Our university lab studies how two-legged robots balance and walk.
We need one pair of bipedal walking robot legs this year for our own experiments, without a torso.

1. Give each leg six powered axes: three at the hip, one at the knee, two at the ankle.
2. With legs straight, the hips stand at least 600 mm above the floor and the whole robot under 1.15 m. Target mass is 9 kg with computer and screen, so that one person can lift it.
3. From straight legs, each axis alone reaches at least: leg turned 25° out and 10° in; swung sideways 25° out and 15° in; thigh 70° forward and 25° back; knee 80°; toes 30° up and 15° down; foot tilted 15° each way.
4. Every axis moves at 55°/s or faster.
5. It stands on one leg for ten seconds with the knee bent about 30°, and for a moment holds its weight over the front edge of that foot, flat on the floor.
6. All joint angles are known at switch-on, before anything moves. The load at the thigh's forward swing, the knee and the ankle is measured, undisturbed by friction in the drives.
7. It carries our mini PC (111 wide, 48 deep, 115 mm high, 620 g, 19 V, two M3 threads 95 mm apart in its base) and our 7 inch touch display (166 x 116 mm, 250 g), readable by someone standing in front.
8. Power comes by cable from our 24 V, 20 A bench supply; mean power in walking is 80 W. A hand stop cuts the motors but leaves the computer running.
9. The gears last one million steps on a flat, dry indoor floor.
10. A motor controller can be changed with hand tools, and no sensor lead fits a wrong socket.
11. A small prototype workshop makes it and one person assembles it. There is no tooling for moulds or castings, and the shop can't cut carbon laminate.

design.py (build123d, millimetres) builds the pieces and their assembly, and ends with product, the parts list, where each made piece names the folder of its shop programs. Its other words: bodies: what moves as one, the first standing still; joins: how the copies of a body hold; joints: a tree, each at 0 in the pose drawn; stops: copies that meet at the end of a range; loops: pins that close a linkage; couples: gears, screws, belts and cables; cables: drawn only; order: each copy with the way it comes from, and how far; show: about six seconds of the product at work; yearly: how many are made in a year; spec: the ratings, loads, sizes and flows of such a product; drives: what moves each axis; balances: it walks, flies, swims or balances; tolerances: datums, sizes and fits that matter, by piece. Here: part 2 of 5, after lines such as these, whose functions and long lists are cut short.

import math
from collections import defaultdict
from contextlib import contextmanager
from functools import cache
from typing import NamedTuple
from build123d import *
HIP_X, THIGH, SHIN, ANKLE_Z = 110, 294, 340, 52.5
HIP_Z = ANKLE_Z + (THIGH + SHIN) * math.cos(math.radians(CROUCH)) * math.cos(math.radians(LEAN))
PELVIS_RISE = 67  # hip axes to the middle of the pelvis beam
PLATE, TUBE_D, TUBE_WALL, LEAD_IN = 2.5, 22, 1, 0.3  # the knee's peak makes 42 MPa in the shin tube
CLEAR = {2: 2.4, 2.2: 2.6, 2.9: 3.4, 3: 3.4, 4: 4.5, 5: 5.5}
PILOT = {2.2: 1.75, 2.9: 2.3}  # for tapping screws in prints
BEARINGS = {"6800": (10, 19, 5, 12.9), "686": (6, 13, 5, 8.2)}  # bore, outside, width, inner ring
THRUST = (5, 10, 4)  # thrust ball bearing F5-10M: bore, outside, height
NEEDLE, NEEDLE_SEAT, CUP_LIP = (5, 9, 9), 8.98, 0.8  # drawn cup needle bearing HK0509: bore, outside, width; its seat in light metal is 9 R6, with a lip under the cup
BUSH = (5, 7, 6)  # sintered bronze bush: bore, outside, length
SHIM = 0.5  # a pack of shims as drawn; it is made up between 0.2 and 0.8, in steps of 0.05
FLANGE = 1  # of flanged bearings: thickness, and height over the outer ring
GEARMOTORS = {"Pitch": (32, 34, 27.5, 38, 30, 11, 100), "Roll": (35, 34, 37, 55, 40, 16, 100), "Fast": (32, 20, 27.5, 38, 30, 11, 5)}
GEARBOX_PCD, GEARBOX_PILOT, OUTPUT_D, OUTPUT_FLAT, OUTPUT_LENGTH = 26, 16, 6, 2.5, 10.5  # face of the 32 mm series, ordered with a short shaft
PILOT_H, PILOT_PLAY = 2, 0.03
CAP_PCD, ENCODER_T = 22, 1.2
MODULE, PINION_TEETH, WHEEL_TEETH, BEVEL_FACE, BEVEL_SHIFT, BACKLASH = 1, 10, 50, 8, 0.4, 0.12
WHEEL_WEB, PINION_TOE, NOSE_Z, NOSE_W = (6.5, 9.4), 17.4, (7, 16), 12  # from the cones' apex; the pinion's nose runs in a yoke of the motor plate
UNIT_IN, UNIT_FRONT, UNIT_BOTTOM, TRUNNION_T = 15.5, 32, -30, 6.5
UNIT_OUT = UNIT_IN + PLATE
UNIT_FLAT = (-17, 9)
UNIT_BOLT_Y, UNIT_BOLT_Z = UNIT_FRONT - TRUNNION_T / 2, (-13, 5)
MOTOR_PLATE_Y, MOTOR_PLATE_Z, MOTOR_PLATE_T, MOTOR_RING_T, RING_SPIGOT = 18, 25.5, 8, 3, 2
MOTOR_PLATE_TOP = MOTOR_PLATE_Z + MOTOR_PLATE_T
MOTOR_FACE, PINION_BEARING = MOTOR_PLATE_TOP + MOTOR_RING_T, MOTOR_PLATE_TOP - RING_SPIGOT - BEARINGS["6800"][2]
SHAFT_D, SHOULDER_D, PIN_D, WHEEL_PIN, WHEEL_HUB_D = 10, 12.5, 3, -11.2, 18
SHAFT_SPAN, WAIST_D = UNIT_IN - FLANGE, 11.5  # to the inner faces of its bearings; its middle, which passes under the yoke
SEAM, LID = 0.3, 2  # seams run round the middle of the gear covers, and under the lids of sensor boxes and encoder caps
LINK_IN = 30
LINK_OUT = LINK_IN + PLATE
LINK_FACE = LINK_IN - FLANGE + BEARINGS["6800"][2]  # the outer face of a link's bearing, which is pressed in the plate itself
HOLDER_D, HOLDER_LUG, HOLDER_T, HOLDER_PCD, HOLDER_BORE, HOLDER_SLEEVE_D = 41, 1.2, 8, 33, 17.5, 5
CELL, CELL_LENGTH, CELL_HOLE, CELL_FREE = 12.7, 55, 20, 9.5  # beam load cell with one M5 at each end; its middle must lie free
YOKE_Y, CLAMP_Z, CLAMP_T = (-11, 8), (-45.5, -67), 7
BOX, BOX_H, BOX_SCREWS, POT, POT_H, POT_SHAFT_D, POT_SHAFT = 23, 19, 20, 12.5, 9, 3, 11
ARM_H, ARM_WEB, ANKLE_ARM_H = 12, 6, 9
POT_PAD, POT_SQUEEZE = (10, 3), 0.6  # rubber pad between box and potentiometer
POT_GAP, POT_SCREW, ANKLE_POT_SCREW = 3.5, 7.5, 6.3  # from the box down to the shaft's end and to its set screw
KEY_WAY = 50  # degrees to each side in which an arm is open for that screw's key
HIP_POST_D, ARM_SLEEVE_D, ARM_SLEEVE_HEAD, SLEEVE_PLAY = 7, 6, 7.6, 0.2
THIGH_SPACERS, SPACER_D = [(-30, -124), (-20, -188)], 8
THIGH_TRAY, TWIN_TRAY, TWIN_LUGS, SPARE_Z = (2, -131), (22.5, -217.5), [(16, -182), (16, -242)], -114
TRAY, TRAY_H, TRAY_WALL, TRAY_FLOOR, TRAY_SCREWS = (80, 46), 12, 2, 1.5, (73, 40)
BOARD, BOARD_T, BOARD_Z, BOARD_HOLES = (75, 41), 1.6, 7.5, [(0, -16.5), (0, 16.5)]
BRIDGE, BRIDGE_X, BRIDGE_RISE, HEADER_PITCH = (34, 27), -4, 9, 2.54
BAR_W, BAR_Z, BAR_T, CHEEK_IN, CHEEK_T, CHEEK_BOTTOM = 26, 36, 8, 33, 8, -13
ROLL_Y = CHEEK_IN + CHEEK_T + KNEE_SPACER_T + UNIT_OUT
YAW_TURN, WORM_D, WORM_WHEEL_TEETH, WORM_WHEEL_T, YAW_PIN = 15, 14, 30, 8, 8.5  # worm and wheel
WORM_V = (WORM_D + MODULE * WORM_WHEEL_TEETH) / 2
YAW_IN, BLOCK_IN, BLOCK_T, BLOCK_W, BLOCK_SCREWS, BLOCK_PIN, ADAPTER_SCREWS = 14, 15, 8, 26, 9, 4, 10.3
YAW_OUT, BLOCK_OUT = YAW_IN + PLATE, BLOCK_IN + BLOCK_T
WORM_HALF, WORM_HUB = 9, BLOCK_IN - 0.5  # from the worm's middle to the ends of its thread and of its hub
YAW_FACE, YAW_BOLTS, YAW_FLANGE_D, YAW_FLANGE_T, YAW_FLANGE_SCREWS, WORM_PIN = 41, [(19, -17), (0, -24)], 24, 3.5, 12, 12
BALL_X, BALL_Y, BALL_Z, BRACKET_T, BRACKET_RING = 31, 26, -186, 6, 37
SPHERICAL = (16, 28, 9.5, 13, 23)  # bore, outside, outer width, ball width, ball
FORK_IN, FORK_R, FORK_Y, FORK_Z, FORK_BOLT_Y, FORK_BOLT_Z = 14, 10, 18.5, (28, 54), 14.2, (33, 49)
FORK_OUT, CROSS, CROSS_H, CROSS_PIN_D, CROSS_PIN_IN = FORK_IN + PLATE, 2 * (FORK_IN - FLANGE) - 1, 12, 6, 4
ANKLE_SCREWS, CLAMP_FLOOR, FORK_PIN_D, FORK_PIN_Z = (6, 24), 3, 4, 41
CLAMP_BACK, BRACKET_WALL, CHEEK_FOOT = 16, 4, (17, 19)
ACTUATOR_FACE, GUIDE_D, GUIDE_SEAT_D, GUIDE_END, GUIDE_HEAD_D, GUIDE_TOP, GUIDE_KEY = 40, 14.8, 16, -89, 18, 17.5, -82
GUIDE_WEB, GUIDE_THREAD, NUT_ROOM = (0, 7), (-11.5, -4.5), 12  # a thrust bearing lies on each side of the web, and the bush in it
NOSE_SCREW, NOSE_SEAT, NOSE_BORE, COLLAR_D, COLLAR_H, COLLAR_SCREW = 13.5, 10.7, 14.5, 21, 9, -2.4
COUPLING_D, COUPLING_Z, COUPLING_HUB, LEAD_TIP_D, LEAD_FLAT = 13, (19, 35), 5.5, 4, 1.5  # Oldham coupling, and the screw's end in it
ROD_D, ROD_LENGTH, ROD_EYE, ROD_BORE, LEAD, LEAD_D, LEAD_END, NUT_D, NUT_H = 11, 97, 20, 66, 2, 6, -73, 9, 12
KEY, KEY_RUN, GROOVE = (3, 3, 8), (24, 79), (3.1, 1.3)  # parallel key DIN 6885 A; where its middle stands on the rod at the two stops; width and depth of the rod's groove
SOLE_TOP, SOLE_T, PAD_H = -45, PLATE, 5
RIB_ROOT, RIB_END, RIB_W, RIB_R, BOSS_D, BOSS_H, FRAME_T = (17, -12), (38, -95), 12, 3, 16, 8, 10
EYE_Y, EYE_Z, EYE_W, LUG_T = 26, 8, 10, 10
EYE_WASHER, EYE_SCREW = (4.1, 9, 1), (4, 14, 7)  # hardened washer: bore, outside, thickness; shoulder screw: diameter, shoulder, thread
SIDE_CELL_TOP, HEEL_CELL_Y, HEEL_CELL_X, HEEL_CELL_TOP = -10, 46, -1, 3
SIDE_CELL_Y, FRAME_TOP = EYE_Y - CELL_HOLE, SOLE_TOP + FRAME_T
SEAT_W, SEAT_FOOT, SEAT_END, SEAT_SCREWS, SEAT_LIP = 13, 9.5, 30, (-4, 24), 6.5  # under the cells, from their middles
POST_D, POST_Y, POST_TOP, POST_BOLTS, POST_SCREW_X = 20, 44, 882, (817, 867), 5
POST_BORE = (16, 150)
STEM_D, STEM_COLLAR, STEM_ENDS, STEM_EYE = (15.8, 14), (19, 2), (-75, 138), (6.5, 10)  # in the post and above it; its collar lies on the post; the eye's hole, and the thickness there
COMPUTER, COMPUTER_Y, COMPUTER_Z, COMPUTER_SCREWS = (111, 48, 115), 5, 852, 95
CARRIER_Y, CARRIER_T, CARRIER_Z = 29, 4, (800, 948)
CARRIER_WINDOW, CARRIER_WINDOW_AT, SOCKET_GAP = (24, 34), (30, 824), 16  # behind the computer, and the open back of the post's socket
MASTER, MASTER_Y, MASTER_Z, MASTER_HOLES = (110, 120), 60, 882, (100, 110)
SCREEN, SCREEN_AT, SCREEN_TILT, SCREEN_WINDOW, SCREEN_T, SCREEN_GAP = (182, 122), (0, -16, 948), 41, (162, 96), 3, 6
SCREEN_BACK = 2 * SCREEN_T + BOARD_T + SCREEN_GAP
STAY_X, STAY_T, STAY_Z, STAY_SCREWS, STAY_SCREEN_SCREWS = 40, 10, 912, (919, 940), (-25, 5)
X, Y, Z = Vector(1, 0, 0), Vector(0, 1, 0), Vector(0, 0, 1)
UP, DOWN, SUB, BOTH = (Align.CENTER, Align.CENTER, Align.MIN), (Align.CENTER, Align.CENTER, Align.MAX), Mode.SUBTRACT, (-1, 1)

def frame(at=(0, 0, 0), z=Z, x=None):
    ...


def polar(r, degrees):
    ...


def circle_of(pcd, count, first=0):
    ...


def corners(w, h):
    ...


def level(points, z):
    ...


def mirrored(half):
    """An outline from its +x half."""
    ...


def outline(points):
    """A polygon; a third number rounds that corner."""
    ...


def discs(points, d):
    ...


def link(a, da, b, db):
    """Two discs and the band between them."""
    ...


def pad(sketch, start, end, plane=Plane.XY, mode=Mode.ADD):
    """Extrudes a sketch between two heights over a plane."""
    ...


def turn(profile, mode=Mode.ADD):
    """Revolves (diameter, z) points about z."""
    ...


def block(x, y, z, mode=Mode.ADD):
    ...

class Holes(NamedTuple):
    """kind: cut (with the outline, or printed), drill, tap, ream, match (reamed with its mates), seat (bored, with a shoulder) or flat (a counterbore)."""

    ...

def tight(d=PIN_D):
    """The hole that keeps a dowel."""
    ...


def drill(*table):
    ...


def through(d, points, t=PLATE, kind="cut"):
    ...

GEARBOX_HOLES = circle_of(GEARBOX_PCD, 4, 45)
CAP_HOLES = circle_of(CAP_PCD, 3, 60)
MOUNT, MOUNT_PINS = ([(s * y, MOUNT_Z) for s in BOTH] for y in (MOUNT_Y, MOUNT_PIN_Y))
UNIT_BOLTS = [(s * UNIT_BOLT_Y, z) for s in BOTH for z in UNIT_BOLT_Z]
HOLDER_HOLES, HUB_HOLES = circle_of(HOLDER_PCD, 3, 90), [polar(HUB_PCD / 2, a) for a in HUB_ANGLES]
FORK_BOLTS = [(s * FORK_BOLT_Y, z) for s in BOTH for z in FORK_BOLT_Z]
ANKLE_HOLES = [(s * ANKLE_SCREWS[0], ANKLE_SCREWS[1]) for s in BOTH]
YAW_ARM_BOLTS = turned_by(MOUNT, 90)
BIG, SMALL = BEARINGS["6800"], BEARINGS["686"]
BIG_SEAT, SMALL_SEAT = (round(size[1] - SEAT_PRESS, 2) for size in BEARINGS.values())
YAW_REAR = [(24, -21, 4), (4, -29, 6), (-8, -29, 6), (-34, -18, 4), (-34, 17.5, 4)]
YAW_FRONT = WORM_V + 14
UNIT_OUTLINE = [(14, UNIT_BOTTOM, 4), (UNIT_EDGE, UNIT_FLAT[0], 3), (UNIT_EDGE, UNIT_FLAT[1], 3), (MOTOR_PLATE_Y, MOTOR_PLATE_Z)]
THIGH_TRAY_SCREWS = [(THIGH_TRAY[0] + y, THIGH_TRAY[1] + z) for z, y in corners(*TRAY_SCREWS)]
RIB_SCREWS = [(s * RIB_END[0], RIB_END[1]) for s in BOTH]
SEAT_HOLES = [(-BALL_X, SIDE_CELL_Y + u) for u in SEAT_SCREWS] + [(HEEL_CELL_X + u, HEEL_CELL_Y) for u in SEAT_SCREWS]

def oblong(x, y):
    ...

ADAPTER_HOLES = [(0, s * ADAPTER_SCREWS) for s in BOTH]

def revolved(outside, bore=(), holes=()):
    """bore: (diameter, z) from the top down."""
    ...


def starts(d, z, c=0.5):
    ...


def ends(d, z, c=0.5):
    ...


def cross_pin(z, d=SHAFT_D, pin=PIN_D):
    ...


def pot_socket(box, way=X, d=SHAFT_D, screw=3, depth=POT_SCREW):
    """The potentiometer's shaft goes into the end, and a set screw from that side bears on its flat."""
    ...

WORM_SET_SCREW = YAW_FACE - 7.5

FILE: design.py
RING_T = LINK_IN - FLANGE - (SHAFT_SPAN + BIG[2])
SHAFT_RING, SHAFT_RING_HOLES = [(SHOULDER_D, 0), (SHOULDER_D, RING_T)], [through(SHAFT_D + 0.1, [(0, 0)], RING_T, "drill")]


def make_shaft_ring():
    return revolved(SHAFT_RING, holes=SHAFT_RING_HOLES)


ROLL_RING_PLAY, ROLL_RING_BACK = 0.3, ROLL_Y - SHAFT_SPAN - BIG[2]  # end play, so that the unit's screws don't load the bearings; the face of the unit's front bearing
ROLL_RING_T = ROLL_RING_BACK - CHEEK_IN - CHEEK_T - ROLL_RING_PLAY
ROLL_RING, ROLL_RING_HOLES = [(SHOULDER_D, 0), (SHOULDER_D, ROLL_RING_T)], [through(SHAFT_D + 0.1, [(0, 0)], ROLL_RING_T, "drill")]


def make_roll_ring():
    """Stands between two inner rings on the roll shaft, and keeps the rear cheek's bearing in its seat."""
    return revolved(ROLL_RING, holes=ROLL_RING_HOLES)


HOLDER_SLEEVE, HOLDER_SLEEVE_HOLES = [(HOLDER_SLEEVE_D, 0), (HOLDER_SLEEVE_D, HOLDER_T)], [through(CLEAR[3], [(0, 0)], HOLDER_T, "drill")]


def make_holder_sleeve():
    # Bonded in the holder
    return revolved(HOLDER_SLEEVE, holes=HOLDER_SLEEVE_HOLES)


SHAFT_COLLAR_IN = LINK_FACE + 0.3  # room for the shaft to move with its shims
SHAFT_COLLAR_H = LINK_OUT + ARM_H - POT_GAP - SHAFT_COLLAR_IN
SHAFT_COLLAR = [(SHOULDER_D, 0), *ends(SHOULDER_D, SHAFT_COLLAR_H, 0.3)]
SHAFT_COLLAR_HOLES = [through(SHAFT_D + 0.1, [(0, 0)], SHAFT_COLLAR_H, "drill"), Holes("drill", 3.1, [(SHOULDER_D / 2, 0, SHAFT_COLLAR_H + POT_GAP - POT_SCREW)], SHOULDER_D / 2, -X)]


def make_shaft_collar():
    """Keeps the inner link's bearing on the shaft; the potentiometer's set screw stands in it as a pin."""
    return revolved(SHAFT_COLLAR, holes=SHAFT_COLLAR_HOLES)


MOTOR_RING_D, SPIGOT_D, SPIGOT_H = 32, BIG_SEAT - PILOT_PLAY, RING_SPIGOT - 0.1
MOTOR_RING = [*starts(SPIGOT_D, -SPIGOT_H, 0.3), (SPIGOT_D, 0), (MOTOR_RING_D, 0), *ends(MOTOR_RING_D, MOTOR_RING_T, 0.3)]
MOTOR_RING_HOLES = [Holes("ream", GEARBOX_PILOT, [(0, 0, -SPIGOT_H)], MOTOR_RING_T + SPIGOT_H, Z), through(CLEAR[3], GEARBOX_HOLES, MOTOR_RING_T, "drill")]


def make_motor_ring():
    """Centres the gearbox's pilot in the seat of the pinion's bearing, and keeps that bearing in."""
    return revolved(MOTOR_RING, holes=MOTOR_RING_HOLES)


def sleeve_bore(h):
    return [Holes("drill", CLEAR[3], [(0, 0, 0)], h)]


def arm_sleeve(h):
    """Its countersunk head holds the arm down."""
    return [(ARM_SLEEVE_D, -h), (ARM_SLEEVE_D, (ARM_SLEEVE_D - ARM_SLEEVE_HEAD) / 2 - 0.3), (ARM_SLEEVE_HEAD, -0.3), (ARM_SLEEVE_HEAD, 0)]


HIP_POST_H = LINK_OUT - UNIT_OUT
HIP_POST, HIP_POST_HOLES = [(HIP_POST_D, 0), (HIP_POST_D, HIP_POST_H)], [through(CLEAR[3], [(0, 0)], HIP_POST_H, "drill")]
ARM_SLEEVE, ARM_SLEEVE_HOLES = arm_sleeve(ARM_H), sleeve_bore(ARM_H)
ANKLE_SLEEVE, ANKLE_SLEEVE_HOLES = arm_sleeve(ANKLE_ARM_H), sleeve_bore(ANKLE_ARM_H)
FOOT_SLEEVE, FOOT_SLEEVE_HOLES = [*starts(ARM_SLEEVE_D, -2 * FORK_IN, 0.3), *ends(ARM_SLEEVE_D, 0, 0.3)], sleeve_bore(2 * FORK_IN)


def make_foot_sleeve():
    # Bonded in the foot frame; the cheeks are bolted against its ends
    return revolved(FOOT_SLEEVE, holes=FOOT_SLEEVE_HOLES)


def make_ankle_sleeve():
    return revolved(ANKLE_SLEEVE, holes=ANKLE_SLEEVE_HOLES)


def make_hip_arm_post():
    return revolved(HIP_POST, holes=HIP_POST_HOLES)


def make_arm_sleeve():
    return revolved(ARM_SLEEVE, holes=ARM_SLEEVE_HOLES)


PIVOT_COLLAR = CHEEK_IN + CHEEK_T - SMALL[2]
PIVOT = [(SMALL[0], UNIT_FRONT - 1.3), (SMALL[0], UNIT_FRONT), (8, UNIT_FRONT), (8, PIVOT_COLLAR), (SMALL[0], PIVOT_COLLAR), *ends(SMALL[0], CHEEK_IN + CHEEK_T - 0.2, 0.3)]
PIVOT_HOLES_AXIAL = [Holes("drill", 4.2, [(0, 0, PIVOT[-1][1])], PIVOT[-1][1] - PIVOT[0][1])]


def make_roll_pivot():
    return revolved(PIVOT, holes=PIVOT_HOLES_AXIAL)


THIGH_SPACER = [*starts(SPACER_D, -LINK_IN, 0.3), *ends(SPACER_D, LINK_IN, 0.3)]
THIGH_SPACER_HOLES = [Holes("tap", 4, [(0, 0, s * LINK_IN)], 9, -s * Z, True) for s in BOTH]


def make_thigh_spacer():
    return revolved(THIGH_SPACER, holes=THIGH_SPACER_HOLES)


ANKLE_BOX = FORK_OUT + ANKLE_ARM_H
CROSS_PIN = [*starts(CROSS_PIN_D + 0.03, CROSS_PIN_IN), (CROSS_PIN_D + 0.03, CROSS / 2), (8, CROSS / 2), (8, FORK_IN - FLANGE), (CROSS_PIN_D, FORK_IN - FLANGE), *ends(CROSS_PIN_D, ANKLE_BOX - POT_GAP, 0.3)]
CROSS_PIN_HOLES = pot_socket(ANKLE_BOX, X, CROSS_PIN_D, 2, ANKLE_POT_SCREW)


def make_cross_pin():
    return revolved(CROSS_PIN, holes=CROSS_PIN_HOLES)


SHORT_PIN = [*CROSS_PIN[:-2], *ends(CROSS_PIN_D, FORK_IN - FLANGE + SMALL[2], 0.3)]


def make_short_cross_pin():
    """For the two ends without a potentiometer; it ends with its bearing."""
    return revolved(SHORT_PIN)


BALL_FACE, NUT_Z = SPHERICAL[3] / 2, GUIDE_WEB[1] + THRUST[2]
GUIDE = [*starts(GUIDE_D, GUIDE_END), (GUIDE_D, GUIDE_THREAD[0] - (GUIDE_SEAT_D - GUIDE_D) / 2), (GUIDE_SEAT_D, GUIDE_THREAD[0]), (GUIDE_SEAT_D, BALL_FACE), (GUIDE_HEAD_D, BALL_FACE), *ends(GUIDE_HEAD_D, GUIDE_TOP, 0.3)]
GUIDE_HOLES = [Holes("flat", NUT_ROOM, [(0, 0, GUIDE_TOP)], GUIDE_TOP - NUT_Z), Holes("flat", THRUST[1] + 0.2, [(0, 0, GUIDE_TOP)], GUIDE_TOP - GUIDE_WEB[1]), Holes("ream", BUSH[1], [(0, 0, GUIDE_WEB[1])], GUIDE_WEB[1] - GUIDE_WEB[0]),
               Holes("flat", THRUST[1] + 0.2, [(0, 0, GUIDE_END)], GUIDE_WEB[0] - GUIDE_END, Z), Holes("flat", ROD_D + 0.1, [(0, 0, GUIDE_END)], GUIDE_WEB[0] - THRUST[2] - GUIDE_END, Z),
               Holes("tap", 3, [(0, GUIDE_HEAD_D / 2, NOSE_SCREW)], GUIDE_HEAD_D, -Y)]


KEY_REACH = (KEY[2] - KEY[0]) / 2  # from its middle to the centres of its round ends
KEY_WINDOW, ROD_GROOVE = (KEY[0] + 0.04, GUIDE_KEY - KEY_REACH, GUIDE_KEY + KEY_REACH), (KEY_RUN[0] - KEY_REACH, KEY_RUN[1] + KEY_REACH)


def keyway(width, start, end, floor):
    """Along z, from the +y side down to the radius floor."""
    pad(link((0, start), width, (0, end), width), -GUIDE_D, -floor, Plane.XZ, SUB)


def make_guide_tube():
    """The key is bonded in a window of its wall."""
    with BuildPart() as part:
        add(revolved(GUIDE, holes=GUIDE_HOLES))
        keyway(*KEY_WINDOW, 0)
    return part.part


COLLAR = [*starts(COLLAR_D, -COLLAR_H / 2, 0.3), *ends(COLLAR_D, COLLAR_H / 2, 0.3)]
COLLAR_HOLES = [Holes("tap", GUIDE_SEAT_D, [(0, 0, COLLAR_H / 2)], COLLAR_H), Holes("flat", GUIDE_SEAT_D + 0.4, [(0, 0, -COLLAR_H / 2)], COLLAR_H / 2, Z),
                Holes("tap", 2, [(0, COLLAR_D / 2, COLLAR_SCREW)], COLLAR_D / 2, -Y), Holes("drill", 2, [(0, -COLLAR_D / 2, COLLAR_SCREW)], COLLAR_D / 2, Y)]


def make_guide_collar():
    """A ring nut, M16 x 1, with a hole for a hook spanner: it clamps the ball against the tube's head and takes the actuator's push. A set screw in its skirt locks it on the plain tube."""
    return revolved(COLLAR, holes=COLLAR_HOLES)


ROD = [*starts(ROD_D, 0), *ends(ROD_D, ROD_LENGTH, 0.3)]
ROD_HOLES = [Holes("tap", 4, [(0, 0, 0)], 11.5, Z, True), Holes("flat", NUT_D, [(0, 0, ROD_LENGTH)], NUT_H), Holes("drill", LEAD_D + 0.5, [(0, 0, ROD_LENGTH)], ROD_BORE, -Z, True)]


def make_push_rod():
    """The guide tube's key runs in its groove, whose ends are the stops; the groove ends 2 mm under the nut's seat."""
    with BuildPart() as part:
        add(revolved(ROD, holes=ROD_HOLES))
        keyway(GROOVE[0], *ROD_GROOVE, ROD_D / 2 - GROOVE[1])
    return part.part


PELVIS_Z = HIP_Z + PELVIS_RISE
POST_FOOT = round(PELVIS_Z) - YAW_OUT
POST = [*starts(POST_D, 0), *ends(POST_D, POST_TOP - POST_FOOT)]
POST_BASE = PELVIS_Z - YAW_OUT
POST_HOLES = [Holes("drill", POST_BORE[0], [(0, 0, POST[-1][1])], POST_BORE[1], -Z, True), Holes("tap", 4, [(s * POST_SCREW_X, 0, 0) for s in BOTH], 9, Z, True),
              Holes("drill", CLEAR[4], [(POST_D / 2, 0, z - POST_BASE) for z in POST_BOLTS], POST_D, -X)]


def make_post():
    return revolved(POST, holes=POST_HOLES)


STEM_Z = POST_BASE + POST[-1][1]
LIFTING_STEM = [*starts(STEM_D[0], STEM_ENDS[0]), (STEM_D[0], 0), (STEM_COLLAR[0], 0), STEM_COLLAR, (STEM_D[1], STEM_COLLAR[1]), *ends(STEM_D[1], STEM_ENDS[1])]
LIFTING_STEM_HOLES = [Holes("drill", CLEAR[4], [(STEM_D[0] / 2, 0, z - STEM_Z) for z in POST_BOLTS], STEM_D[0], -X),
                      Holes("drill", STEM_EYE[0], [(STEM_D[1] / 2, 0, STEM_ENDS[1] - 8)], STEM_D[1], -X)]


def make_lifting_stem():
    """Takes the shackle of the overhead line: 657 N in a catch, which makes 107 MPa in it when the line leans 20 degrees."""
    with BuildPart() as part:
        add(revolved(LIFTING_STEM, holes=LIFTING_STEM_HOLES))
        for s in BOTH:
            block((s * STEM_EYE[1] / 2, s * STEM_D[1]), (-STEM_D[1], STEM_D[1]), (STEM_ENDS[1] - 18, STEM_ENDS[1]), SUB)
    return part.part


TUBE_TOP, TUBE_END = CLAMP_Z[0] + CLAMP_T / 2, FORK_Z[0] + CLAMP_FLOOR - SHIN
TUBE_HOLES = [Holes("match", PIN_D, [(0, TUBE_D / 2, z) for z in CLAMP_Z], TUBE_WALL + 0.5, -Y), Holes("match", tight(FORK_PIN_D), [(TUBE_D / 2, 0, FORK_PIN_Z - SHIN)], TUBE_D, -X),
              *(Holes("match", PIN_D, [(s * TUBE_D / 2, 0, BALL_Z - s * BRACKET_T / 2)], TUBE_WALL + 0.5, -s * X) for s in BOTH)]


def make_shin_tube():
    """Dowels set the height and turn of each clamp on it, and hold it if one slips."""
    with BuildPart() as part:
        turn([(TUBE_D, TUBE_END), (TUBE_D, TUBE_TOP), (TUBE_D - 2 * TUBE_WALL, TUBE_TOP), (TUBE_D - 2 * TUBE_WALL, TUBE_END)])
        drill(*TUBE_HOLES)
    return part.part


# ---------------------------------------------------------------- printed pieces

COVER_WALL, COVER_GAP = 2, 0.15


def cover_band(wall=COVER_WALL):
    """The wall round a bevel unit's gears, open at the motor plate."""
    with BuildSketch() as shape:
        add(outline(mirrored(UNIT_OUTLINE)))
        offset(amount=-wall, mode=SUB)
        add(oblong((-MOTOR_PLATE_Y - COVER_GAP, MOTOR_PLATE_Y + COVER_GAP), (15, MOTOR_FACE)), mode=SUB)
    return shape.sketch


def make_gear_cover():
    """One of two like halves; each slides out after its two bolts, to grease the gears."""
    with BuildPart() as part:
        extrude(cover_band(), 2 * UNIT_IN)
        extrude(discs([(math.copysign(UNIT_BOLT_Y - 0.3, y), z) for y, z in UNIT_BOLTS], 6.6), 2 * UNIT_IN)
        block((MOTOR_PLATE_Y - 2, MOTOR_PLATE_Y + 0.4), (MOTOR_PLATE_Z - 2.2, MOTOR_PLATE_Z - COVER_GAP), (0, 2 * UNIT_IN))  # lip under the motor plate
        drill(through(CLEAR[3], UNIT_BOLTS, 2 * UNIT_IN))
        pad(cover_band(SEAM), UNIT_IN - SEAM / 2, UNIT_IN + SEAM / 2, mode=SUB)
        split(bisect_by=Plane.YZ.offset(COVER_GAP))
    return part.part


GREASE_D, GREASE_SLANT = 5, (UNIT_OUTLINE[2][:2], UNIT_OUTLINE[3])


def grease_hole(side):
    """In the hip cover's own axes: on the slant behind the motor, over the wheel's teeth."""
    a, b = (Vector(side * y, z) for y, z in GREASE_SLANT)
    return frame((a + b) / 2 + Z * (UNIT_IN + GREASE_D / 2 + 1), side * (b - a).cross(Z))


def hip_cover(side):
    """It hooks round both trunnions; its two webs stop short of the wheel. The gears are greased through a plugged hole."""
    inner, flat = UNIT_FRONT - TRUNNION_T - COVER_GAP, (UNIT_FLAT[0] - COVER_GAP, UNIT_FLAT[1] + COVER_GAP)
    with BuildPart() as part:
        extrude(cover_band(), 2 * UNIT_IN)
        for s in BOTH:
            block((s * (inner - 1.8), s * (inner + 3)), (flat[0] - 2, flat[1] + 2), (0, UNIT_IN + 3))
            block((s * inner, s * (UNIT_FRONT + 1)), flat, (0, 2 * UNIT_IN), SUB)
            block((s * (inner - 2), s * inner), (-3, 3), (UNIT_IN - 3, 2 * UNIT_IN), SUB)  # clears the pivot screw
        with Locations(grease_hole(side)):
            Cylinder(GREASE_D / 2, COVER_WALL + 0.5, align=DOWN, mode=SUB)
    return part.part


def make_hip_cover_right():
    return hip_cover(1)


def make_hip_cover_left():
    return hip_cover(-1)


def encoder_cap(kind, dome=0):
    """Its end is on z = 0."""
    d, h = GEARMOTORS[kind][4:6]
    with BuildPart() as part:
        seam = [(d, LID), (d - 2 * SEAM, LID + SEAM), (d, LID + 2 * SEAM)] * (not dome)
        turn([(0, -dome), *[(5, -dome), (10, -0.6 * dome), (13, 0)] * (dome > 0), (d - 1, 0), (d, 0.5), *seam, (d, h), (d - 3.4, h), (d - 3.4, 1.6), (0, 1.6)])
        pad(discs(CAP_HOLES, 5.6), 1, h - ENCODER_T)
        if dome:
            with Locations((0, 0, 4)), PolarLocations(d / 2, 2, 120, 240):  # vents
                Box(5, 3.5, h, align=UP, mode=SUB)
        else:
            pad(discs(circle_of(d - 8, len(CAP_HOLES), 60), 10) - discs([(0, 0)], d - 2), 0.5, h)  # lobes at the screws
        block((8, d), (-3.5, 3.5), (3, h), SUB)  # wires leave here
        drill(through(CLEAR[2], CAP_HOLES, h))
    return part.part


def make_encoder_cap():
    return encoder_cap("Pitch")


def make_roll_encoder_cap():
    return encoder_cap("Roll", dome=4)


def make_bearing_holder():
    """Keeps the link bearing's flange on the plate."""
    wall, flange = 1.8, BIG[1] + 2 * FLANGE + 0.3
    with BuildPart() as part:
        Cylinder(HOLDER_D / 2 - HOLDER_LUG, HOLDER_T, align=UP)
        pad(discs([(0, 0)], HOLDER_D - 2 * (HOLDER_LUG + wall)) - discs([(0, 0)], flange + 2 * wall), 2, HOLDER_T, mode=SUB)
        extrude(discs(HOLDER_HOLES, HOLDER_D - HOLDER_PCD + 0.4), HOLDER_T)
        drill(Holes("cut", flange, [(0, 0, HOLDER_T)], FLANGE), through(HOLDER_BORE, [(0, 0)], HOLDER_T), through(HOLDER_SLEEVE_D + SLEEVE_PLAY, HOLDER_HOLES, HOLDER_T))
    return part.part


BOX_HOLES = corners(BOX_SCREWS, BOX_SCREWS)


@cache
def make_sensor_box():
    """Its pocket keys the potentiometer, and a rubber pad presses it on the arm."""
    half = POT / 2 + 0.2
    with BuildPart() as part:
        Box(BOX, BOX, BOX_H, align=UP)
        inset = BOX / 2 - SEAM
        pad(oblong((-BOX, BOX), (-BOX, BOX)) - oblong((-inset, inset), (-inset, inset)), BOX_H - LID - SEAM, BOX_H - LID, mode=SUB)
        extrude(discs(BOX_HOLES, 5.4), BOX_H)
        block((-half, half), (-half, half), (0, POT_H + POT_PAD[1] - POT_SQUEEZE), SUB)
        block((-half + 2, half - 2), (half - 1, half + 3), (0, BOX_H - 2), SUB)  # way for the lead
        drill(through(CLEAR[2.2], BOX_HOLES, BOX_H), Holes("cut", 4, [(0, BOX / 2, BOX_H - 6)], 4, -Y))
    return part.part


def sensor_arm(posts, height, screw=POT_SCREW):
    """Holds a sensor box over a shaft's end. The box stands on z = 0, and the posts go down."""
    middle = tuple((a + b) / 2 for a, b in zip(*posts))
    ring, post_d, bore, sink = height - 2, 10, ARM_SLEEVE_D + SLEEVE_PLAY, ARM_SLEEVE_HEAD + SLEEVE_PLAY
    with BuildPart() as part:
        pad(link(posts[0], post_d, posts[1], post_d), -height, 0)
        pad(link((0, 0), 14, middle, post_d), -ARM_WEB, 0)
        for corner in BOX_HOLES:
            pad(link((0, 0), 9, corner, 5.4), -ARM_WEB, 0)
        Cylinder(11, ring, align=DOWN)
        drill(Holes("cut", 14, [(0, 0, -2.5)], height), Holes("cut", 6.3, [(0, 0, 0)], height), Holes("cut", CLEAR[3], level(posts, 0), height), Holes("cut", PILOT[2.2], level(BOX_HOLES, 0), height))
        for s in BOTH:  # way for the set screw's key
            pad(outline([(0, 0), *(polar(s * 12, a) for a in (-KEY_WAY, -KEY_WAY / 3, KEY_WAY / 3, KEY_WAY))]), -ring, 2 - screw, mode=SUB)
        drill(Holes("cut", bore, level(posts, 0), height), Holes("cut", sink, level(posts, 0), SLEEVE_PLAY))
        with Locations(*level(posts, -SLEEVE_PLAY)):
            Cone(bore / 2, sink / 2, (sink - bore) / 2, align=DOWN, mode=SUB)
    return part.part


def make_sensor_arm():
    return sensor_arm(MOUNT, ARM_H)


def hip_arm_posts(side):
    return [(-side * UNIT_BOLT_Y, -z) for z in UNIT_BOLT_Z]


@cache
def make_hip_arm_right():
    with BuildPart() as part:
        add(sensor_arm(hip_arm_posts(-1), ARM_H))
        pad(discs([(0, 0)], 47.6), -ARM_H, 1 - ARM_H, mode=SUB)  # clears the thigh plate
    return part.part


def make_hip_arm_left():
    with BuildPart() as part:
        add(make_hip_arm_right())
        mirror(about=Plane.YZ, mode=Mode.REPLACE)
    return part.part


def make_ankle_arm():
    return sensor_arm(ANKLE_HOLES, ANKLE_ARM_H, ANKLE_POT_SCREW)


def tray(screws=True):
    (w, h), bosses = TRAY, corners(*TRAY_SCREWS)
    with BuildPart() as part:
        Box(w, h, TRAY_H, align=UP)
        extrude(discs(bosses + [(0, s * TRAY_SCREWS[1] / 2) for s in BOTH], 7.8), TRAY_H)
        block((TRAY_WALL - w / 2, w / 2 - TRAY_WALL), (TRAY_WALL - h / 2, h / 2 - TRAY_WALL), (TRAY_FLOOR, TRAY_H), SUB)
        extrude(discs(bosses, 7), BOARD_Z)
        for x, y in BOARD_HOLES:
            extrude(link((x, y), 6, (x, math.copysign(h / 2 - 2.5, y)), 6), BOARD_Z)
        block((-w, w), (-15.5, 15.5), (BOARD_Z + 1, TRAY_H), SUB)  # the plugs' mouths
        drill(Holes("cut", PILOT[2.2], level(BOARD_HOLES, BOARD_Z), BOARD_Z - 1))
        if screws:
            drill(through(PILOT[2.9], bosses, BOARD_Z))
    return part.part


@cache
def make_board_tray():
    return tray()


TWIN_X, TWIN_LUG_W = TRAY[1] / 2 - 0.4, 10


def make_twin_tray():
    """Both ankle boards, across the back of the thigh: x down the thigh, y across it, z rearward."""
    inner = LINK_IN - TWIN_LUG_W
    with BuildPart() as part:
        with Locations((0, -TWIN_X), (0, TWIN_X)):
            add(tray(screws=False))
        block((-TRAY[0] / 2 - 12, -TRAY[0] / 2 + 1), (-LINK_IN, LINK_IN), (0, 6))
        drill(*(Holes("cut", 7, [(TWIN_TRAY[1] - z, s * LINK_IN, y - TWIN_TRAY[0]) for y, z in THIGH_TRAY_SCREWS], 3, -s * Y) for s in BOTH))  # clears the side trays' screws
        for y, z in TWIN_LUGS:
            at = (TWIN_TRAY[1] - z, y - TWIN_TRAY[0])
            with BuildSketch(mode=Mode.PRIVATE) as lug:
                add([discs([at], 10), oblong((at[0] - 5, at[0] + 5), (at[1], 1))])
            for s in BOTH:
                pad(lug.sketch, *sorted((s * inner, s * LINK_IN)), Plane.XZ)
                drill(Holes("cut", PILOT[2.9], [(at[0], -s * LINK_IN, at[1])], TWIN_LUG_W, s * Y))
    return part.part

@cache
def make_yaw_housing():
    """A hood, which comes down over the pinned wheel and the worm."""
    side, face, roof = BLOCK_IN - 0.2, WORM_V - BLOCK_W / 2 - 0.2, 2 - YAW_IN
    with BuildPart() as part:
        pad(outline([*YAW_REAR, (-BLOCK_OUT - 0.3, 17), (-BLOCK_OUT - 0.3, face), (-side, face), (-side, YAW_FRONT, 4), (side, YAW_FRONT, 4), (side, face), (24, face)]), -YAW_IN, YAW_IN)
        pad(link((0, 0), 35, (0, -2), 35), roof, YAW_IN, mode=SUB)  # room for the wheel and its grease
        block((-BLOCK_IN, BLOCK_IN), (face, WORM_V + 9.5), (roof, YAW_IN), SUB)
        drill(Holes("cut", CLEAR[3], level(YAW_BOLTS + YAW_ARM_BOLTS, YAW_IN), 2 * YAW_IN), Holes("cut", 23, [(0, 0, 0)], YAW_IN))
    return part.part


def make_yaw_housing_left():
    with BuildPart() as part:
        add(make_yaw_housing())
        mirror(about=Plane.XY, mode=Mode.REPLACE)
    return part.part


FLANGE_T = 8


def gearbox_flange(length, bore=13):
    """Takes a gearbox on z = 0: its pilot, and four screws in scallops."""
    turn([(0, 0), (GEARBOX_PILOT + 0.3, 0), (GEARBOX_PILOT + 0.3, -2.2), (bore, -4), (bore, -length), (0, -length)], SUB)
    drill(Holes("cut", CLEAR[3], level(GEARBOX_HOLES, 0), FLANGE_T), Holes("cut", 6.2, level(GEARBOX_HOLES, -FLANGE_T), 30))


def make_worm_adapter():
    length = YAW_FACE - BLOCK_OUT
    with BuildPart() as part:
        turn([(0, 0), (32, 0), (32, -FLANGE_T), (18, -FLANGE_T), (25, -length), (0, -length)])
        block((-3, 3), (-YAW_IN + 0.2, YAW_IN - 0.2), (-length, 0))
        gearbox_flange(length)
        drill(Holes("cut", PILOT[2.2], level(ADAPTER_HOLES, -length), 9, Z), Holes("cut", 4, [(16, 0, WORM_SET_SCREW - YAW_FACE)], 32, -X))
    return part.part


COUPLING_SCREWS = (COUPLING_Z[0] + COUPLING_HUB / 2, COUPLING_Z[1] - COUPLING_HUB / 2)


def make_actuator_nose():
    base, lip = BALL_FACE - ACTUATOR_FACE, GUIDE_TOP - ACTUATOR_FACE
    with BuildPart() as part:
        turn([(0, 0), (32, 0), (32, -FLANGE_T), (23, lip + 2), (22, base), (0, base)])
        gearbox_flange(1 - lip, NOSE_BORE)
        turn([(0, lip), (GUIDE_HEAD_D + 0.2, lip), (GUIDE_HEAD_D + 0.2, base), (0, base)], SUB)
        drill(Holes("cut", CLEAR[3], [(0, 16, NOSE_SCREW - ACTUATOR_FACE)], 32, -Y), *(Holes("cut", 6.4, [(0, s * NOSE_SEAT, NOSE_SCREW - ACTUATOR_FACE)], 3, s * Y) for s in BOTH),
              Holes("cut", 3.6, [(16, 0, COUPLING_SCREWS[1] - ACTUATOR_FACE)], 16, -X))
    return part.part


def make_ankle_clamp():
    """One of two like halves between the fork plates; its outer face is on z = 0. The tube stands on its floor."""
    y, z = FORK_Y, FORK_Z
    with BuildPart() as part:
        extrude(outline(mirrored([(y - 3, z[0]), (y, z[0] + 3), (y, z[1])])), FORK_IN - 0.5)
        drill(Holes("cut", TUBE_D, [(0, z[1], FORK_IN)], z[1] - z[0] - CLAMP_FLOOR, -Y), through(CLEAR[3], FORK_BOLTS, FORK_IN), through(FORK_PIN_D + 0.5, [(0, FORK_PIN_Z)], FORK_IN))
    return part.part


CELL_SCREW_HEADS = [(-BALL_X, SIDE_CELL_Y - CELL_HOLE), (HEEL_CELL_X - CELL_HOLE, HEEL_CELL_Y)]
RIB_TOP = (-26, -33)


@cache
def make_foot_frame_right():
    with BuildPart() as part:
        pad(outline([(-39, -23, 4), (22, -23, 4), (22, 20, 10), (31, 36, 6), (31, 54, 4), (-39, 54, 4)]), SOLE_TOP, FRAME_TOP)
        block((-12, 12), (-FORK_IN, FORK_IN), (FRAME_TOP, 7 - ANKLE_SCREWS[1]))
        block((-18, 18), (-FORK_IN + 1, -2), (FRAME_TOP, RIB_TOP[0] - 4))
        for s in BOTH:
            root, end = Vector(s * RIB_ROOT[0], RIB_ROOT[1]), Vector(s * RIB_END[0], RIB_END[1])
            run = (end - root).length
            along = Plane(root, x_dir=end - root, z_dir=(end - root).cross(Z))
            with BuildPart():
                pad(outline([(0, SOLE_TOP), (run, SOLE_TOP), (run, RIB_TOP[1] - 0.5), (run / 4, RIB_TOP[0]), (0, RIB_TOP[0] - 4)]), -RIB_W / 2, RIB_W / 2, along)
                fillet([edge for edge in edges() if edge.length > 1.5 * RIB_W and edge.center().Z > FRAME_TOP], RIB_R)
            with BuildPart():
                pad(discs([tuple(end)[:2]], BOSS_D), SOLE_TOP, RIB_TOP[1])
                fillet(edges().sort_by(Axis.Z)[-1], RIB_R / 2)
        block((-BALL_X, 0.5 + SEAT_W / 2 - BALL_X), (SIDE_CELL_Y - CELL_LENGTH / 2 - 0.5, 0), (FRAME_TOP, 0), SUB)  # room for the side cell's seat
        drill(Holes("cut", 9.5, level(CELL_SCREW_HEADS, FRAME_TOP), FRAME_T), Holes("cut", CLEAR[4], level(SEAT_HOLES, FRAME_TOP), FRAME_T))
        for s in BOTH:
            block((-CHEEK_FOOT[0] - 0.5, CHEEK_FOOT[0] + 0.5), (s * (FORK_IN - SLEEVE_PLAY), s * (FORK_OUT + 0.5)), (-ANKLE_SCREWS[1] - 5.5, 0), SUB)  # room for the cheeks
            block((-FORK_R - 1.5, FORK_R + 1.5), (s * FORK_IN, s * (ANKLE_BOX + 5)), (-ANKLE_SCREWS[1] - 5.5, 0), SUB)  # and for the sensor's arm
        drill(Holes("cut", CLEAR[3], level(RIB_SCREWS, 0), -SOLE_TOP), Holes("cut", ARM_SLEEVE_D + SLEEVE_PLAY, [(x, FORK_IN, -z) for x, z in ANKLE_HOLES], 2 * FORK_IN, -Y))
    return part.part


def make_foot_frame_left():
    with BuildPart() as part:
        add(make_foot_frame_right())
        mirror(about=Plane.YZ, mode=Mode.REPLACE)
    return part.part


BOSS_SEAT = 1.2


def make_corner_boss():
    with BuildPart() as part:
        turn([(CLEAR[4], 0), (BOSS_D, 0), (BOSS_D, BOSS_H - 1), (BOSS_D - 2, BOSS_H), (11, BOSS_H), (11, BOSS_SEAT), (CLEAR[4], BOSS_SEAT)])
    return part.part


COMPUTER_HOLES = [(s * COMPUTER_SCREWS / 2, COMPUTER_Z) for s in BOTH]
MASTER_POSTS = [(x, MASTER_Z + z) for x, z in corners(*MASTER_HOLES)]
STAY_CARRIER_HOLES = [(s * STAY_X, z) for s in BOTH for z in STAY_SCREWS]
SOCKET_X = POST_D / 2 + 4


def make_computer_carrier():
    """Upright behind the computer: x across, y up, z rearward from its front face."""
    post, socket_top = POST_Y - CARRIER_Y, POST_TOP + 5  # open above, for the lifting stem
    with BuildPart() as part:
        extrude(outline(mirrored([(COMPUTER[0] / 2 + 0.5, CARRIER_Z[0], 6), (COMPUTER[0] / 2 + 0.5, CARRIER_Z[1], 6)])), CARRIER_T)
        with BuildSketch(), Locations(*((s * CARRIER_WINDOW_AT[0], CARRIER_WINDOW_AT[1]) for s in BOTH)):
            RectangleRounded(*CARRIER_WINDOW, 4)
        extrude(amount=CARRIER_T, mode=SUB)
        block((-SOCKET_X, SOCKET_X), (CARRIER_Z[0], POST_TOP + 4), (0, post + 8))
        block((-SOCKET_GAP / 2, SOCKET_GAP / 2), (CARRIER_Z[0], socket_top), (post, post + 8), SUB)
        extrude(discs(MASTER_POSTS, SPACER_D), MASTER_Y - CARRIER_Y)
        drill(Holes("cut", POST_D + 0.2, [(0, CARRIER_Z[0], post)], socket_top - CARRIER_Z[0], Y), Holes("cut", CLEAR[4], [(SOCKET_X, z, post) for z in POST_BOLTS], 2 * SOCKET_X, -X),
              through(CLEAR[3], COMPUTER_HOLES + STAY_CARRIER_HOLES, CARRIER_T), Holes("cut", PILOT[2.9], level(MASTER_POSTS, MASTER_Y - CARRIER_Y), 10))
    return part.part


SCREEN_PLACE = Pos(SCREEN_AT) * Rot(90 - SCREEN_TILT, 0, 0)


def screen_back_at(v):
    """(y, z) on the back of the screen, v up its slope."""
    return tuple((SCREEN_PLACE * Pos(0, v, -SCREEN_BACK)).position)[1:]


def make_screen_stay():
    low, high = screen_back_at(STAY_SCREEN_SCREWS[0] - 7), screen_back_at(STAY_SCREEN_SCREWS[1] + 9)
    into = Vector(*polar(1, -SCREEN_TILT))
    with BuildPart() as part:
        extrude(outline([(CARRIER_Y, STAY_Z), (CARRIER_Y, CARRIER_Z[1]), high, low, (low[0], STAY_Z)]), STAY_T)
        drill(Holes("cut", PILOT[2.9], [(CARRIER_Y, z, STAY_T / 2) for z in STAY_SCREWS], 10, -X), Holes("cut", PILOT[2.9], [(*screen_back_at(v), STAY_T / 2) for v in STAY_SCREEN_SCREWS], 8, into))
    return part.part


# ---------------------------------------------------------------- bought units

PRESSURE = math.radians(20)


def involute(angle):
    return math.tan(angle) - angle


def half_tooth(r, pitch_r, shift, play):
    """Half a tooth's angle at radius r."""
    base = pitch_r * math.cos(PRESSURE)
    return (MODULE * (math.pi / 2 + 2 * shift * math.tan(PRESSURE)) - play) / (2 * pitch_r) + involute(PRESSURE) - involute(math.acos(base / max(r, base)))


def toothed(teeth, flank, first=0):
    """flank: (radius, half angle) from root to tip."""
    return [polar(r, first + 360 * k / teeth + s * math.degrees(a)) for k in range(teeth) for s in BOTH for r, a in flank[::-s]]


def bevel_teeth(teeth, mate, shift, play, way, steps, faces, first=0, shoulder=0):
    """Straight bevel teeth with their apex at the origin, on the side of z that way gives; faces: from the apex to the blank's front and back.
    shoulder: the diameter of the back face, if the teeth run on to it past their back cone."""
    delta, cone = math.atan2(teeth, mate), MODULE * math.hypot(teeth, mate) / 2
    back, small = cone * math.tan(delta), 1 - BEVEL_FACE / cone
    root, tip = MODULE * (shift - 1.25), MODULE * (shift + 1)
    flank = [(math.tan(delta + math.atan(a / cone)), half_tooth(back + a, back, shift, play) / math.cos(delta)) for a in (root + (tip - root) * k / steps for k in range(steps + 1))]
    heel = lambda a, k=1: (2 * k * (cone * math.sin(delta) + a * math.cos(delta)), way * k * (cone * math.cos(delta) - a * math.sin(delta)))
    heights = (0.4 * cone * math.cos(delta), cone * math.cos(delta) + 5)
    loft([Plane.XY.offset(way * h) * outline([(x * h, y * h) for x, y in toothed(teeth, flank, first)]) for h in heights], ruled=True)
    front, rear = (heel((cone * math.cos(delta) - z / k) / math.sin(delta), k) for z, k in zip(faces, (small, 1)))
    turn([(0, front[1]), front, heel(tip + 0.3, small), heel(tip + 0.3), (shoulder or rear[0], rear[1]), (0, rear[1])], Mode.INTERSECT)


def flatted(d, flat):
    with BuildSketch() as shape:
        Circle(d / 2)
        add(oblong((flat, d), (-d, d)), mode=SUB)
    return shape.sketch


def make_bevel_wheel():
    # Dished, so that the pinion's yoke stands in it. It comes with a soft hub and a plain bore, and is drilled with its shaft
    with BuildPart() as part:
        bevel_teeth(WHEEL_TEETH, PINION_TEETH, -BEVEL_SHIFT, BACKLASH, -1, 1, WHEEL_WEB)
        turn([(0, -WHEEL_WEB[0]), (WHEEL_HUB_D, -WHEEL_WEB[0]), (WHEEL_HUB_D, SHIM - SHAFT_SPAN), (0, SHIM - SHAFT_SPAN)])
        drill(Holes("cut", SHAFT_D, [(0, 0, 0)], SHAFT_SPAN), cross_pin(WHEEL_PIN, WHEEL_HUB_D, tight()), Holes("cut", 6, level(circle_of(25.5, 6, 30), 0), SHAFT_SPAN))
    return part.part


PINION_SEAT = SHAFT_D + 0.01  # m5 in its bearing
PINION_ROOM = 0.4  # at the floor of its bore and at the end of its hub, for the thinnest shim pack


def make_bevel_pinion():
    # Ordered with hub and nose ground for their bearings; its D bore is bonded on the gearbox's shaft
    # The teeth run on into the hub and stiffen the wall round the bore's floor; their ground ends bear on the shim pack
    toe, heel, top = PINION_TOE, PINION_BEARING - SHIM, MOTOR_PLATE_TOP - PINION_ROOM
    with BuildPart() as part:
        bevel_teeth(PINION_TEETH, WHEEL_TEETH, BEVEL_SHIFT, 0, 1, 5, (toe, heel), 180 / PINION_TEETH, SHOULDER_D)
        turn([(0, NOSE_Z[0]), *starts(NEEDLE[0], NOSE_Z[0]), (NEEDLE[0], toe + 1), (0, toe + 1)])
        turn([(0, heel), (PINION_SEAT, heel), *ends(PINION_SEAT, top), (0, top)])
        pad(flatted(OUTPUT_D + 0.04, OUTPUT_FLAT + 0.02), MOTOR_FACE - OUTPUT_LENGTH - PINION_ROOM, MOTOR_FACE, mode=SUB)
    return part.part


def make_shim_pack():
    # One behind the pinion and one at each side of the wheel's shaft set the mesh to its contact mark and 0.06 to 0.12 of backlash
    return revolved([(SHOULDER_D, 0), (SHOULDER_D, SHIM)], [(SHAFT_D + 0.1, SHIM), (SHAFT_D + 0.1, 0)])


WORM_LEAD = math.pi * MODULE


def make_worm():
    r, tan = WORM_D / 2, math.tan(PRESSURE)
    section = [(r + a, s * (WORM_LEAD / 4 + a * tan)) for a, s in ((-1.25, -1), (1.3, -1), (1.3, 1), (-1.25, 1))]
    groove = Solid.sweep((Plane.XZ * outline(section)).face(), Wire([Edge.make_helix(WORM_LEAD, WORM_LEAD, r)]), is_frenet=True)
    with BuildPart() as part:
        Cylinder(r + MODULE, 2 * WORM_HALF, rotation=(0, 0, 37))
        for k in range(-4, 4):
            add(groove.moved(Pos(0, 0, k * WORM_LEAD)), mode=SUB)
        pad(discs([(0, 0)], 11), WORM_HALF - 1, WORM_HUB)
        drill(Holes("cut", SMALL[0], [(0, 0, BLOCK_IN)], 2 * BLOCK_IN), cross_pin(WORM_PIN, 11, tight(2)))
    return part.part


def make_worm_wheel():
    r, span = MODULE * WORM_WHEEL_TEETH / 2, YAW_IN - FLANGE
    flank = [(r + a, half_tooth(r + a, r, 0, BACKLASH)) for a in (-1.25, -0.5, 0.25, 1)]
    twist = math.degrees(WORM_WHEEL_T / 2 * MODULE / WORM_D / r)
    with BuildPart() as part:
        loft([Plane.XY.offset(s * WORM_WHEEL_T / 2) * outline(toothed(WORM_WHEEL_TEETH, flank, s * twist)) for s in BOTH], ruled=True)
        for s in BOTH:
            turn([(WHEEL_HUB_D, s * WORM_WHEEL_T / 4), (2 * r - 6, s * WORM_WHEEL_T / 4), (2 * r - 6, s * WORM_WHEEL_T), (WHEEL_HUB_D, s * WORM_WHEEL_T)], SUB)
        Cylinder(WHEEL_HUB_D / 2, span - 0.5, align=UP)
        Cylinder(SHOULDER_D / 2, 2 * span)
        drill(Holes("cut", SHAFT_D, [(0, 0, span)], 2 * span), cross_pin(YAW_PIN, WHEEL_HUB_D, tight()))
    return part.part


def make_gearbox(kind):
    """Its face is on z = 0, and the shaft points down."""
    d, length = GEARMOTORS[kind][:2]
    seam = lambda z: [(d, z - 0.3), (d - 0.8, z), (d, z + 0.3)]
    with BuildPart() as part:
        turn([(OUTPUT_D + 0.06, -PILOT_H), *starts(GEARBOX_PILOT - PILOT_PLAY, -PILOT_H, 0.3), (GEARBOX_PILOT - PILOT_PLAY, 0), *starts(d, 0), *seam(6), *seam(length - 3.5), *ends(d, length), (7, length), (7, length - 3), (d - 8, length - 3), (d - 8, 7), (OUTPUT_D + 0.06, 7)])
        drill(Holes("cut", 3, level(GEARBOX_HOLES, 0), 6, Z))
    return part.part


def make_gearbox_output(kind):
    (d, length), end = GEARMOTORS[kind][:2], -OUTPUT_LENGTH
    with BuildPart() as part:
        turn([(0, end), *starts(OUTPUT_D, end, 0.4), (OUTPUT_D, 7.05), (d - 10, 7.05), (d - 10, length - 8), (0, length - 8)])
        block((OUTPUT_FLAT, OUTPUT_D), (-OUTPUT_D, OUTPUT_D), (end, -3), SUB)
    return part.part


def make_motor(kind):
    """The can, with its flux ring, vents and staked rim; it stands on the gearbox."""
    _, start, d, length = GEARMOTORS[kind][:4]
    end, ring = start + length, start + 0.66 * length
    with BuildPart() as part:
        turn([(2.36, start), *starts(d, start, 1), (d, start + 3), (d + 1.6, start + 3), (d + 1.6, ring), (d, ring), *ends(d, end, 0.4), (9, end), (9, end + 2), (2.36, end + 2),
              (2.36, end - 6), (0.68 * d, end - 6), (0.68 * d, start + 3), (2.36, start + 3)])
        for plane in (Plane.XZ, Plane.XZ.reverse()):
            pad(link((-4, plane.y_dir.Z * (ring + 4.5)), 3.4, (4, plane.y_dir.Z * (ring + 4.5)), 3.4), d / 2 - 2.5, d, plane, SUB)
        with Locations((0, 0, end)), PolarLocations(d / 2, 6, 30):
            Box(1.6, 2.5, 1.5, align=DOWN, mode=SUB)
        drill(Holes("cut", 2, level(CAP_HOLES, end), 5))
    return part.part


def make_motor_rotor(kind):
    """Armature, sun pinion and rear shaft."""
    _, start, d, length = GEARMOTORS[kind][:4]
    end, core = start + length, 0.68 * d - 1
    return revolved([(6, start - 7.5), (6, start - 3.5), (2.3, start - 3.5), (2.3, start + 3.05), (core, start + 3.05), (core, end - 12), (7, end - 12), (7, end - 6.05), (2.3, end - 6.05), (2.3, end + 7)])


def make_encoder_board():
    with BuildPart() as part:
        Cylinder(13, ENCODER_T, align=UP)
        for angle in (120, 240):  # Hall sensors
            with Locations(Rot(0, 0, angle) * Pos(7.8, 0, 0)):
                Box(1.5, 3, 5.5, align=UP)
        block((8.5, 12), (-3, 3), (0, 5.5))  # socket
        drill(through(9.3, [(0, 0)], ENCODER_T), through(2.3, CAP_HOLES, ENCODER_T))
    return part.part


def make_encoder_magnet():
    return revolved([(12, 3), (12, 6.5)], [(2.3, 6.5), (2.3, 3)])


def make_outer_ring(size, flanged=False):
    _, d, w, inner = BEARINGS[size]
    rim = [(d + 2 * FLANGE, 0), (d + 2 * FLANGE, FLANGE), (d, FLANGE)] if flanged else starts(d, 0, 0.3)
    gap = 0.3 * (d - inner)
    return revolved([*rim, *ends(d, w, 0.3)], [(d - gap, w), (d - gap, w - 0.3), (inner + 0.06, w - 0.3), (inner + 0.06, 0.3), (d - gap, 0.3), (d - gap, 0)])


def bearing_bore(d, w, c=0.2):
    return [(d + 2 * c, w), (d, w - c), (d, c), (d + 2 * c, 0)]


def make_inner_ring(size):
    bore, _, w, inner = BEARINGS[size]
    return revolved([(inner, 0), (inner, w)], bearing_bore(bore, w))


def make_link_bearing():
    bore, d, w, _ = BIG
    return revolved([(d + 2 * FLANGE, 0), (d + 2 * FLANGE, FLANGE), (d, FLANGE), *ends(d, w, 0.3)], bearing_bore(bore, w))


def make_needle_bearing():
    # The cup with its rollers, which takes its size from its seat
    bore, d, w = NEEDLE
    return revolved([*starts(d, 0, 0.4), *ends(d, w, 0.4)], bearing_bore(bore + 0.03, w))


def make_screw_bush():
    # The lead screw's radial bearing
    bore, d, length = BUSH
    return revolved([*starts(d + 0.03, 0, 0.2), *ends(d + 0.03, length, 0.2)], bearing_bore(bore + 0.03, length))


def make_thrust_seat_washer():
    return revolved([(THRUST[1], 0), (THRUST[1], 1.2)], [(THRUST[0] + 0.2, 1.2), (THRUST[0] + 0.2, 0)])


def make_thrust_shaft_washer():
    # With its ball cage
    bore, d, h = THRUST
    return revolved([(d - 0.6, 1.23), (d - 0.6, h - 1.2), (d - 0.2, h - 1.2), (d - 0.2, h)], [(bore + 0.02, h), (bore + 0.02, h - 1.2), (bore + 0.4, h - 1.2), (bore + 0.4, 1.23)])


def make_spherical_ring():
    _, d, w, _, ball = SPHERICAL
    with BuildPart() as part:
        Cylinder(d / 2, w)
        Sphere(ball / 2 + 0.04, mode=SUB)
    return part.part


def make_spherical_ball():
    bore, _, _, w, ball = SPHERICAL
    with BuildPart() as part:
        Sphere(ball / 2)
        Cylinder(ball, w, mode=Mode.INTERSECT)
        Cylinder(bore / 2, w, mode=SUB)
    return part.part


EYE_BALL, EYE_SHANK = 10, 30


def make_rod_end():
    """The bolt runs along x, the M4 shank along z."""
    with BuildPart() as part:
        pad(discs([(0, 0)], 15), -2.5, 2.5, Plane.YZ)
        turn([(0, 6), (4.6, 6), (7.5, 10), (7.5, ROD_EYE - 4), (4, ROD_EYE - 4), (4, EYE_SHANK), (0, EYE_SHANK)])
        Sphere(EYE_BALL / 2 + 0.04, rotation=(0, 90, 0), mode=SUB)
    return part.part


def make_rod_end_ball():
    with BuildPart() as part:
        Sphere(EYE_BALL / 2)
        Cylinder(2.8, EYE_W)
        Cylinder(2.02, EYE_W, mode=SUB)
    return part.part


def make_eye_washer():
    # It spreads the ball's narrow sleeve over the lug: 130 MPa at 3.5 kN of preload and the peak push
    bore, d, t = EYE_WASHER
    return revolved([(d, 0), (d, t)], [(bore, t), (bore, 0)])


def make_shoulder_screw():
    """Its ground shoulder runs through the ball into the lug, and stops short, so that the head clamps."""
    d, shoulder, length = EYE_SCREW
    with BuildPart() as part:
        turn([(0, -shoulder - length), *starts(d, -shoulder - length), (d, -shoulder - 1), (d - 1, -shoulder - 0.7), (d - 1, -shoulder), (d - 0.02, -shoulder), (d - 0.02, 0), (7, 0), *ends(7, 3, 0.4), (0, 3)])
        pad(hexagon(3), 0.8, 3, mode=SUB)
    return part.part


LEAD_THREAD = (NUT_Z - 1, COUPLING_Z[0] - 0.2)


def make_lead_screw():
    # Ordered with its journal, an M5 thread for the lock nut that takes the play out of the thrust bearings, and a flatted end
    seat, tip = GUIDE_WEB[0] - THRUST[2], COUPLING_Z[0] + COUPLING_HUB - 0.2
    with BuildPart() as part:
        add(revolved([*starts(LEAD_D, LEAD_END), (LEAD_D, seat), (THRUST[0], seat), *ends(THRUST[0], LEAD_THREAD[1], 0.4), (LEAD_TIP_D, LEAD_THREAD[1]), *ends(LEAD_TIP_D, tip, 0.3)]))
        block((LEAD_FLAT, LEAD_D), (-LEAD_D, LEAD_D), (COUPLING_Z[0] + 0.5, tip), SUB)
    return part.part


def make_screw_coupling():
    # Two hubs and a sliding disc: it lets the gearbox stand up to 0.5 off the screw's axis
    (low, high), seam = COUPLING_Z, lambda z: [(COUPLING_D, z - 0.2), (COUPLING_D - 1, z), (COUPLING_D, z + 0.2)]
    holes = [Holes("cut", LEAD_TIP_D + 0.02, [(0, 0, low)], COUPLING_HUB, Z), Holes("cut", OUTPUT_D + 0.02, [(0, 0, high)], COUPLING_HUB + 0.2),
             Holes("cut", 3, [(COUPLING_D / 2, 0, z) for z in COUPLING_SCREWS], COUPLING_D / 2, -X)]
    return revolved([*starts(COUPLING_D, low, 0.3), *seam(low + COUPLING_HUB), *seam(high - COUPLING_HUB), *ends(COUPLING_D, high, 0.3)], holes=holes)


def make_lead_nut():
    # Plain and round, bonded in the rod's end
    return revolved([*starts(NUT_D - 0.05, -NUT_H, 0.3), (NUT_D - 0.05, 0)], [(LEAD_D + 0.1, 0), (LEAD_D + 0.1, -NUT_H)])


def make_parallel_key():
    with BuildPart() as part:
        extrude(link((-KEY_REACH, 0), KEY[0], (KEY_REACH, 0), KEY[0]), KEY[1])
    return part.part


def make_grease_plug():
    return revolved([*starts(GREASE_D + 0.2, -COVER_WALL - 0.8), (GREASE_D + 0.2, 0), (GREASE_D + 2.5, 0), *ends(GREASE_D + 2.5, 1, 0.4)])


CELL_TAPS = [(s * CELL_HOLE, 0) for s in BOTH]


def make_load_cell():
    """Along x; the load and the screws run along z."""
    with BuildPart() as part:
        Box(CELL_LENGTH, CELL, CELL)
        drill(Holes("cut", 5, level(CELL_TAPS, CELL / 2), CELL), Holes("cut", 9.5, [(s * 4.2, CELL / 2, 0) for s in BOTH], CELL, -Y))
    return part.part


def make_gauge_cover():
    """White potting over the strain gauges."""
    with BuildPart() as part:
        Box(17, CELL - 0.5, 1, align=UP)
        fillet(part.edges().group_by(Axis.Z)[-1], 0.8)
    return part.part


def make_potentiometer():
    with BuildPart() as part:
        Box(POT, POT, POT_H, align=UP)
        Cylinder(3, 3, align=DOWN)
        block((-3.5, 3.5), (POT / 2, POT / 2 + 2), (POT_H - 2, POT_H - 1.4))  # terminals
        drill(Holes("cut", POT_SHAFT_D + 0.06, [(0, 0, -3)], 9, Z))
    return part.part


def make_potentiometer_pad():
    # Drawn free: the box squeezes it by a fifth
    return revolved([(POT_PAD[0], POT_H), (POT_PAD[0], POT_H + POT_PAD[1])])


POT_FLAT = 1


def make_potentiometer_shaft():
    with BuildPart() as part:
        pad(discs([(0, 0)], POT_SHAFT_D), -POT_SHAFT, 5.95)
        block((POT_FLAT, 3), (-3, 3), (-POT_SHAFT, -4), SUB)
    return part.part


BRIDGE_TOP = BRIDGE_RISE + BOARD_T
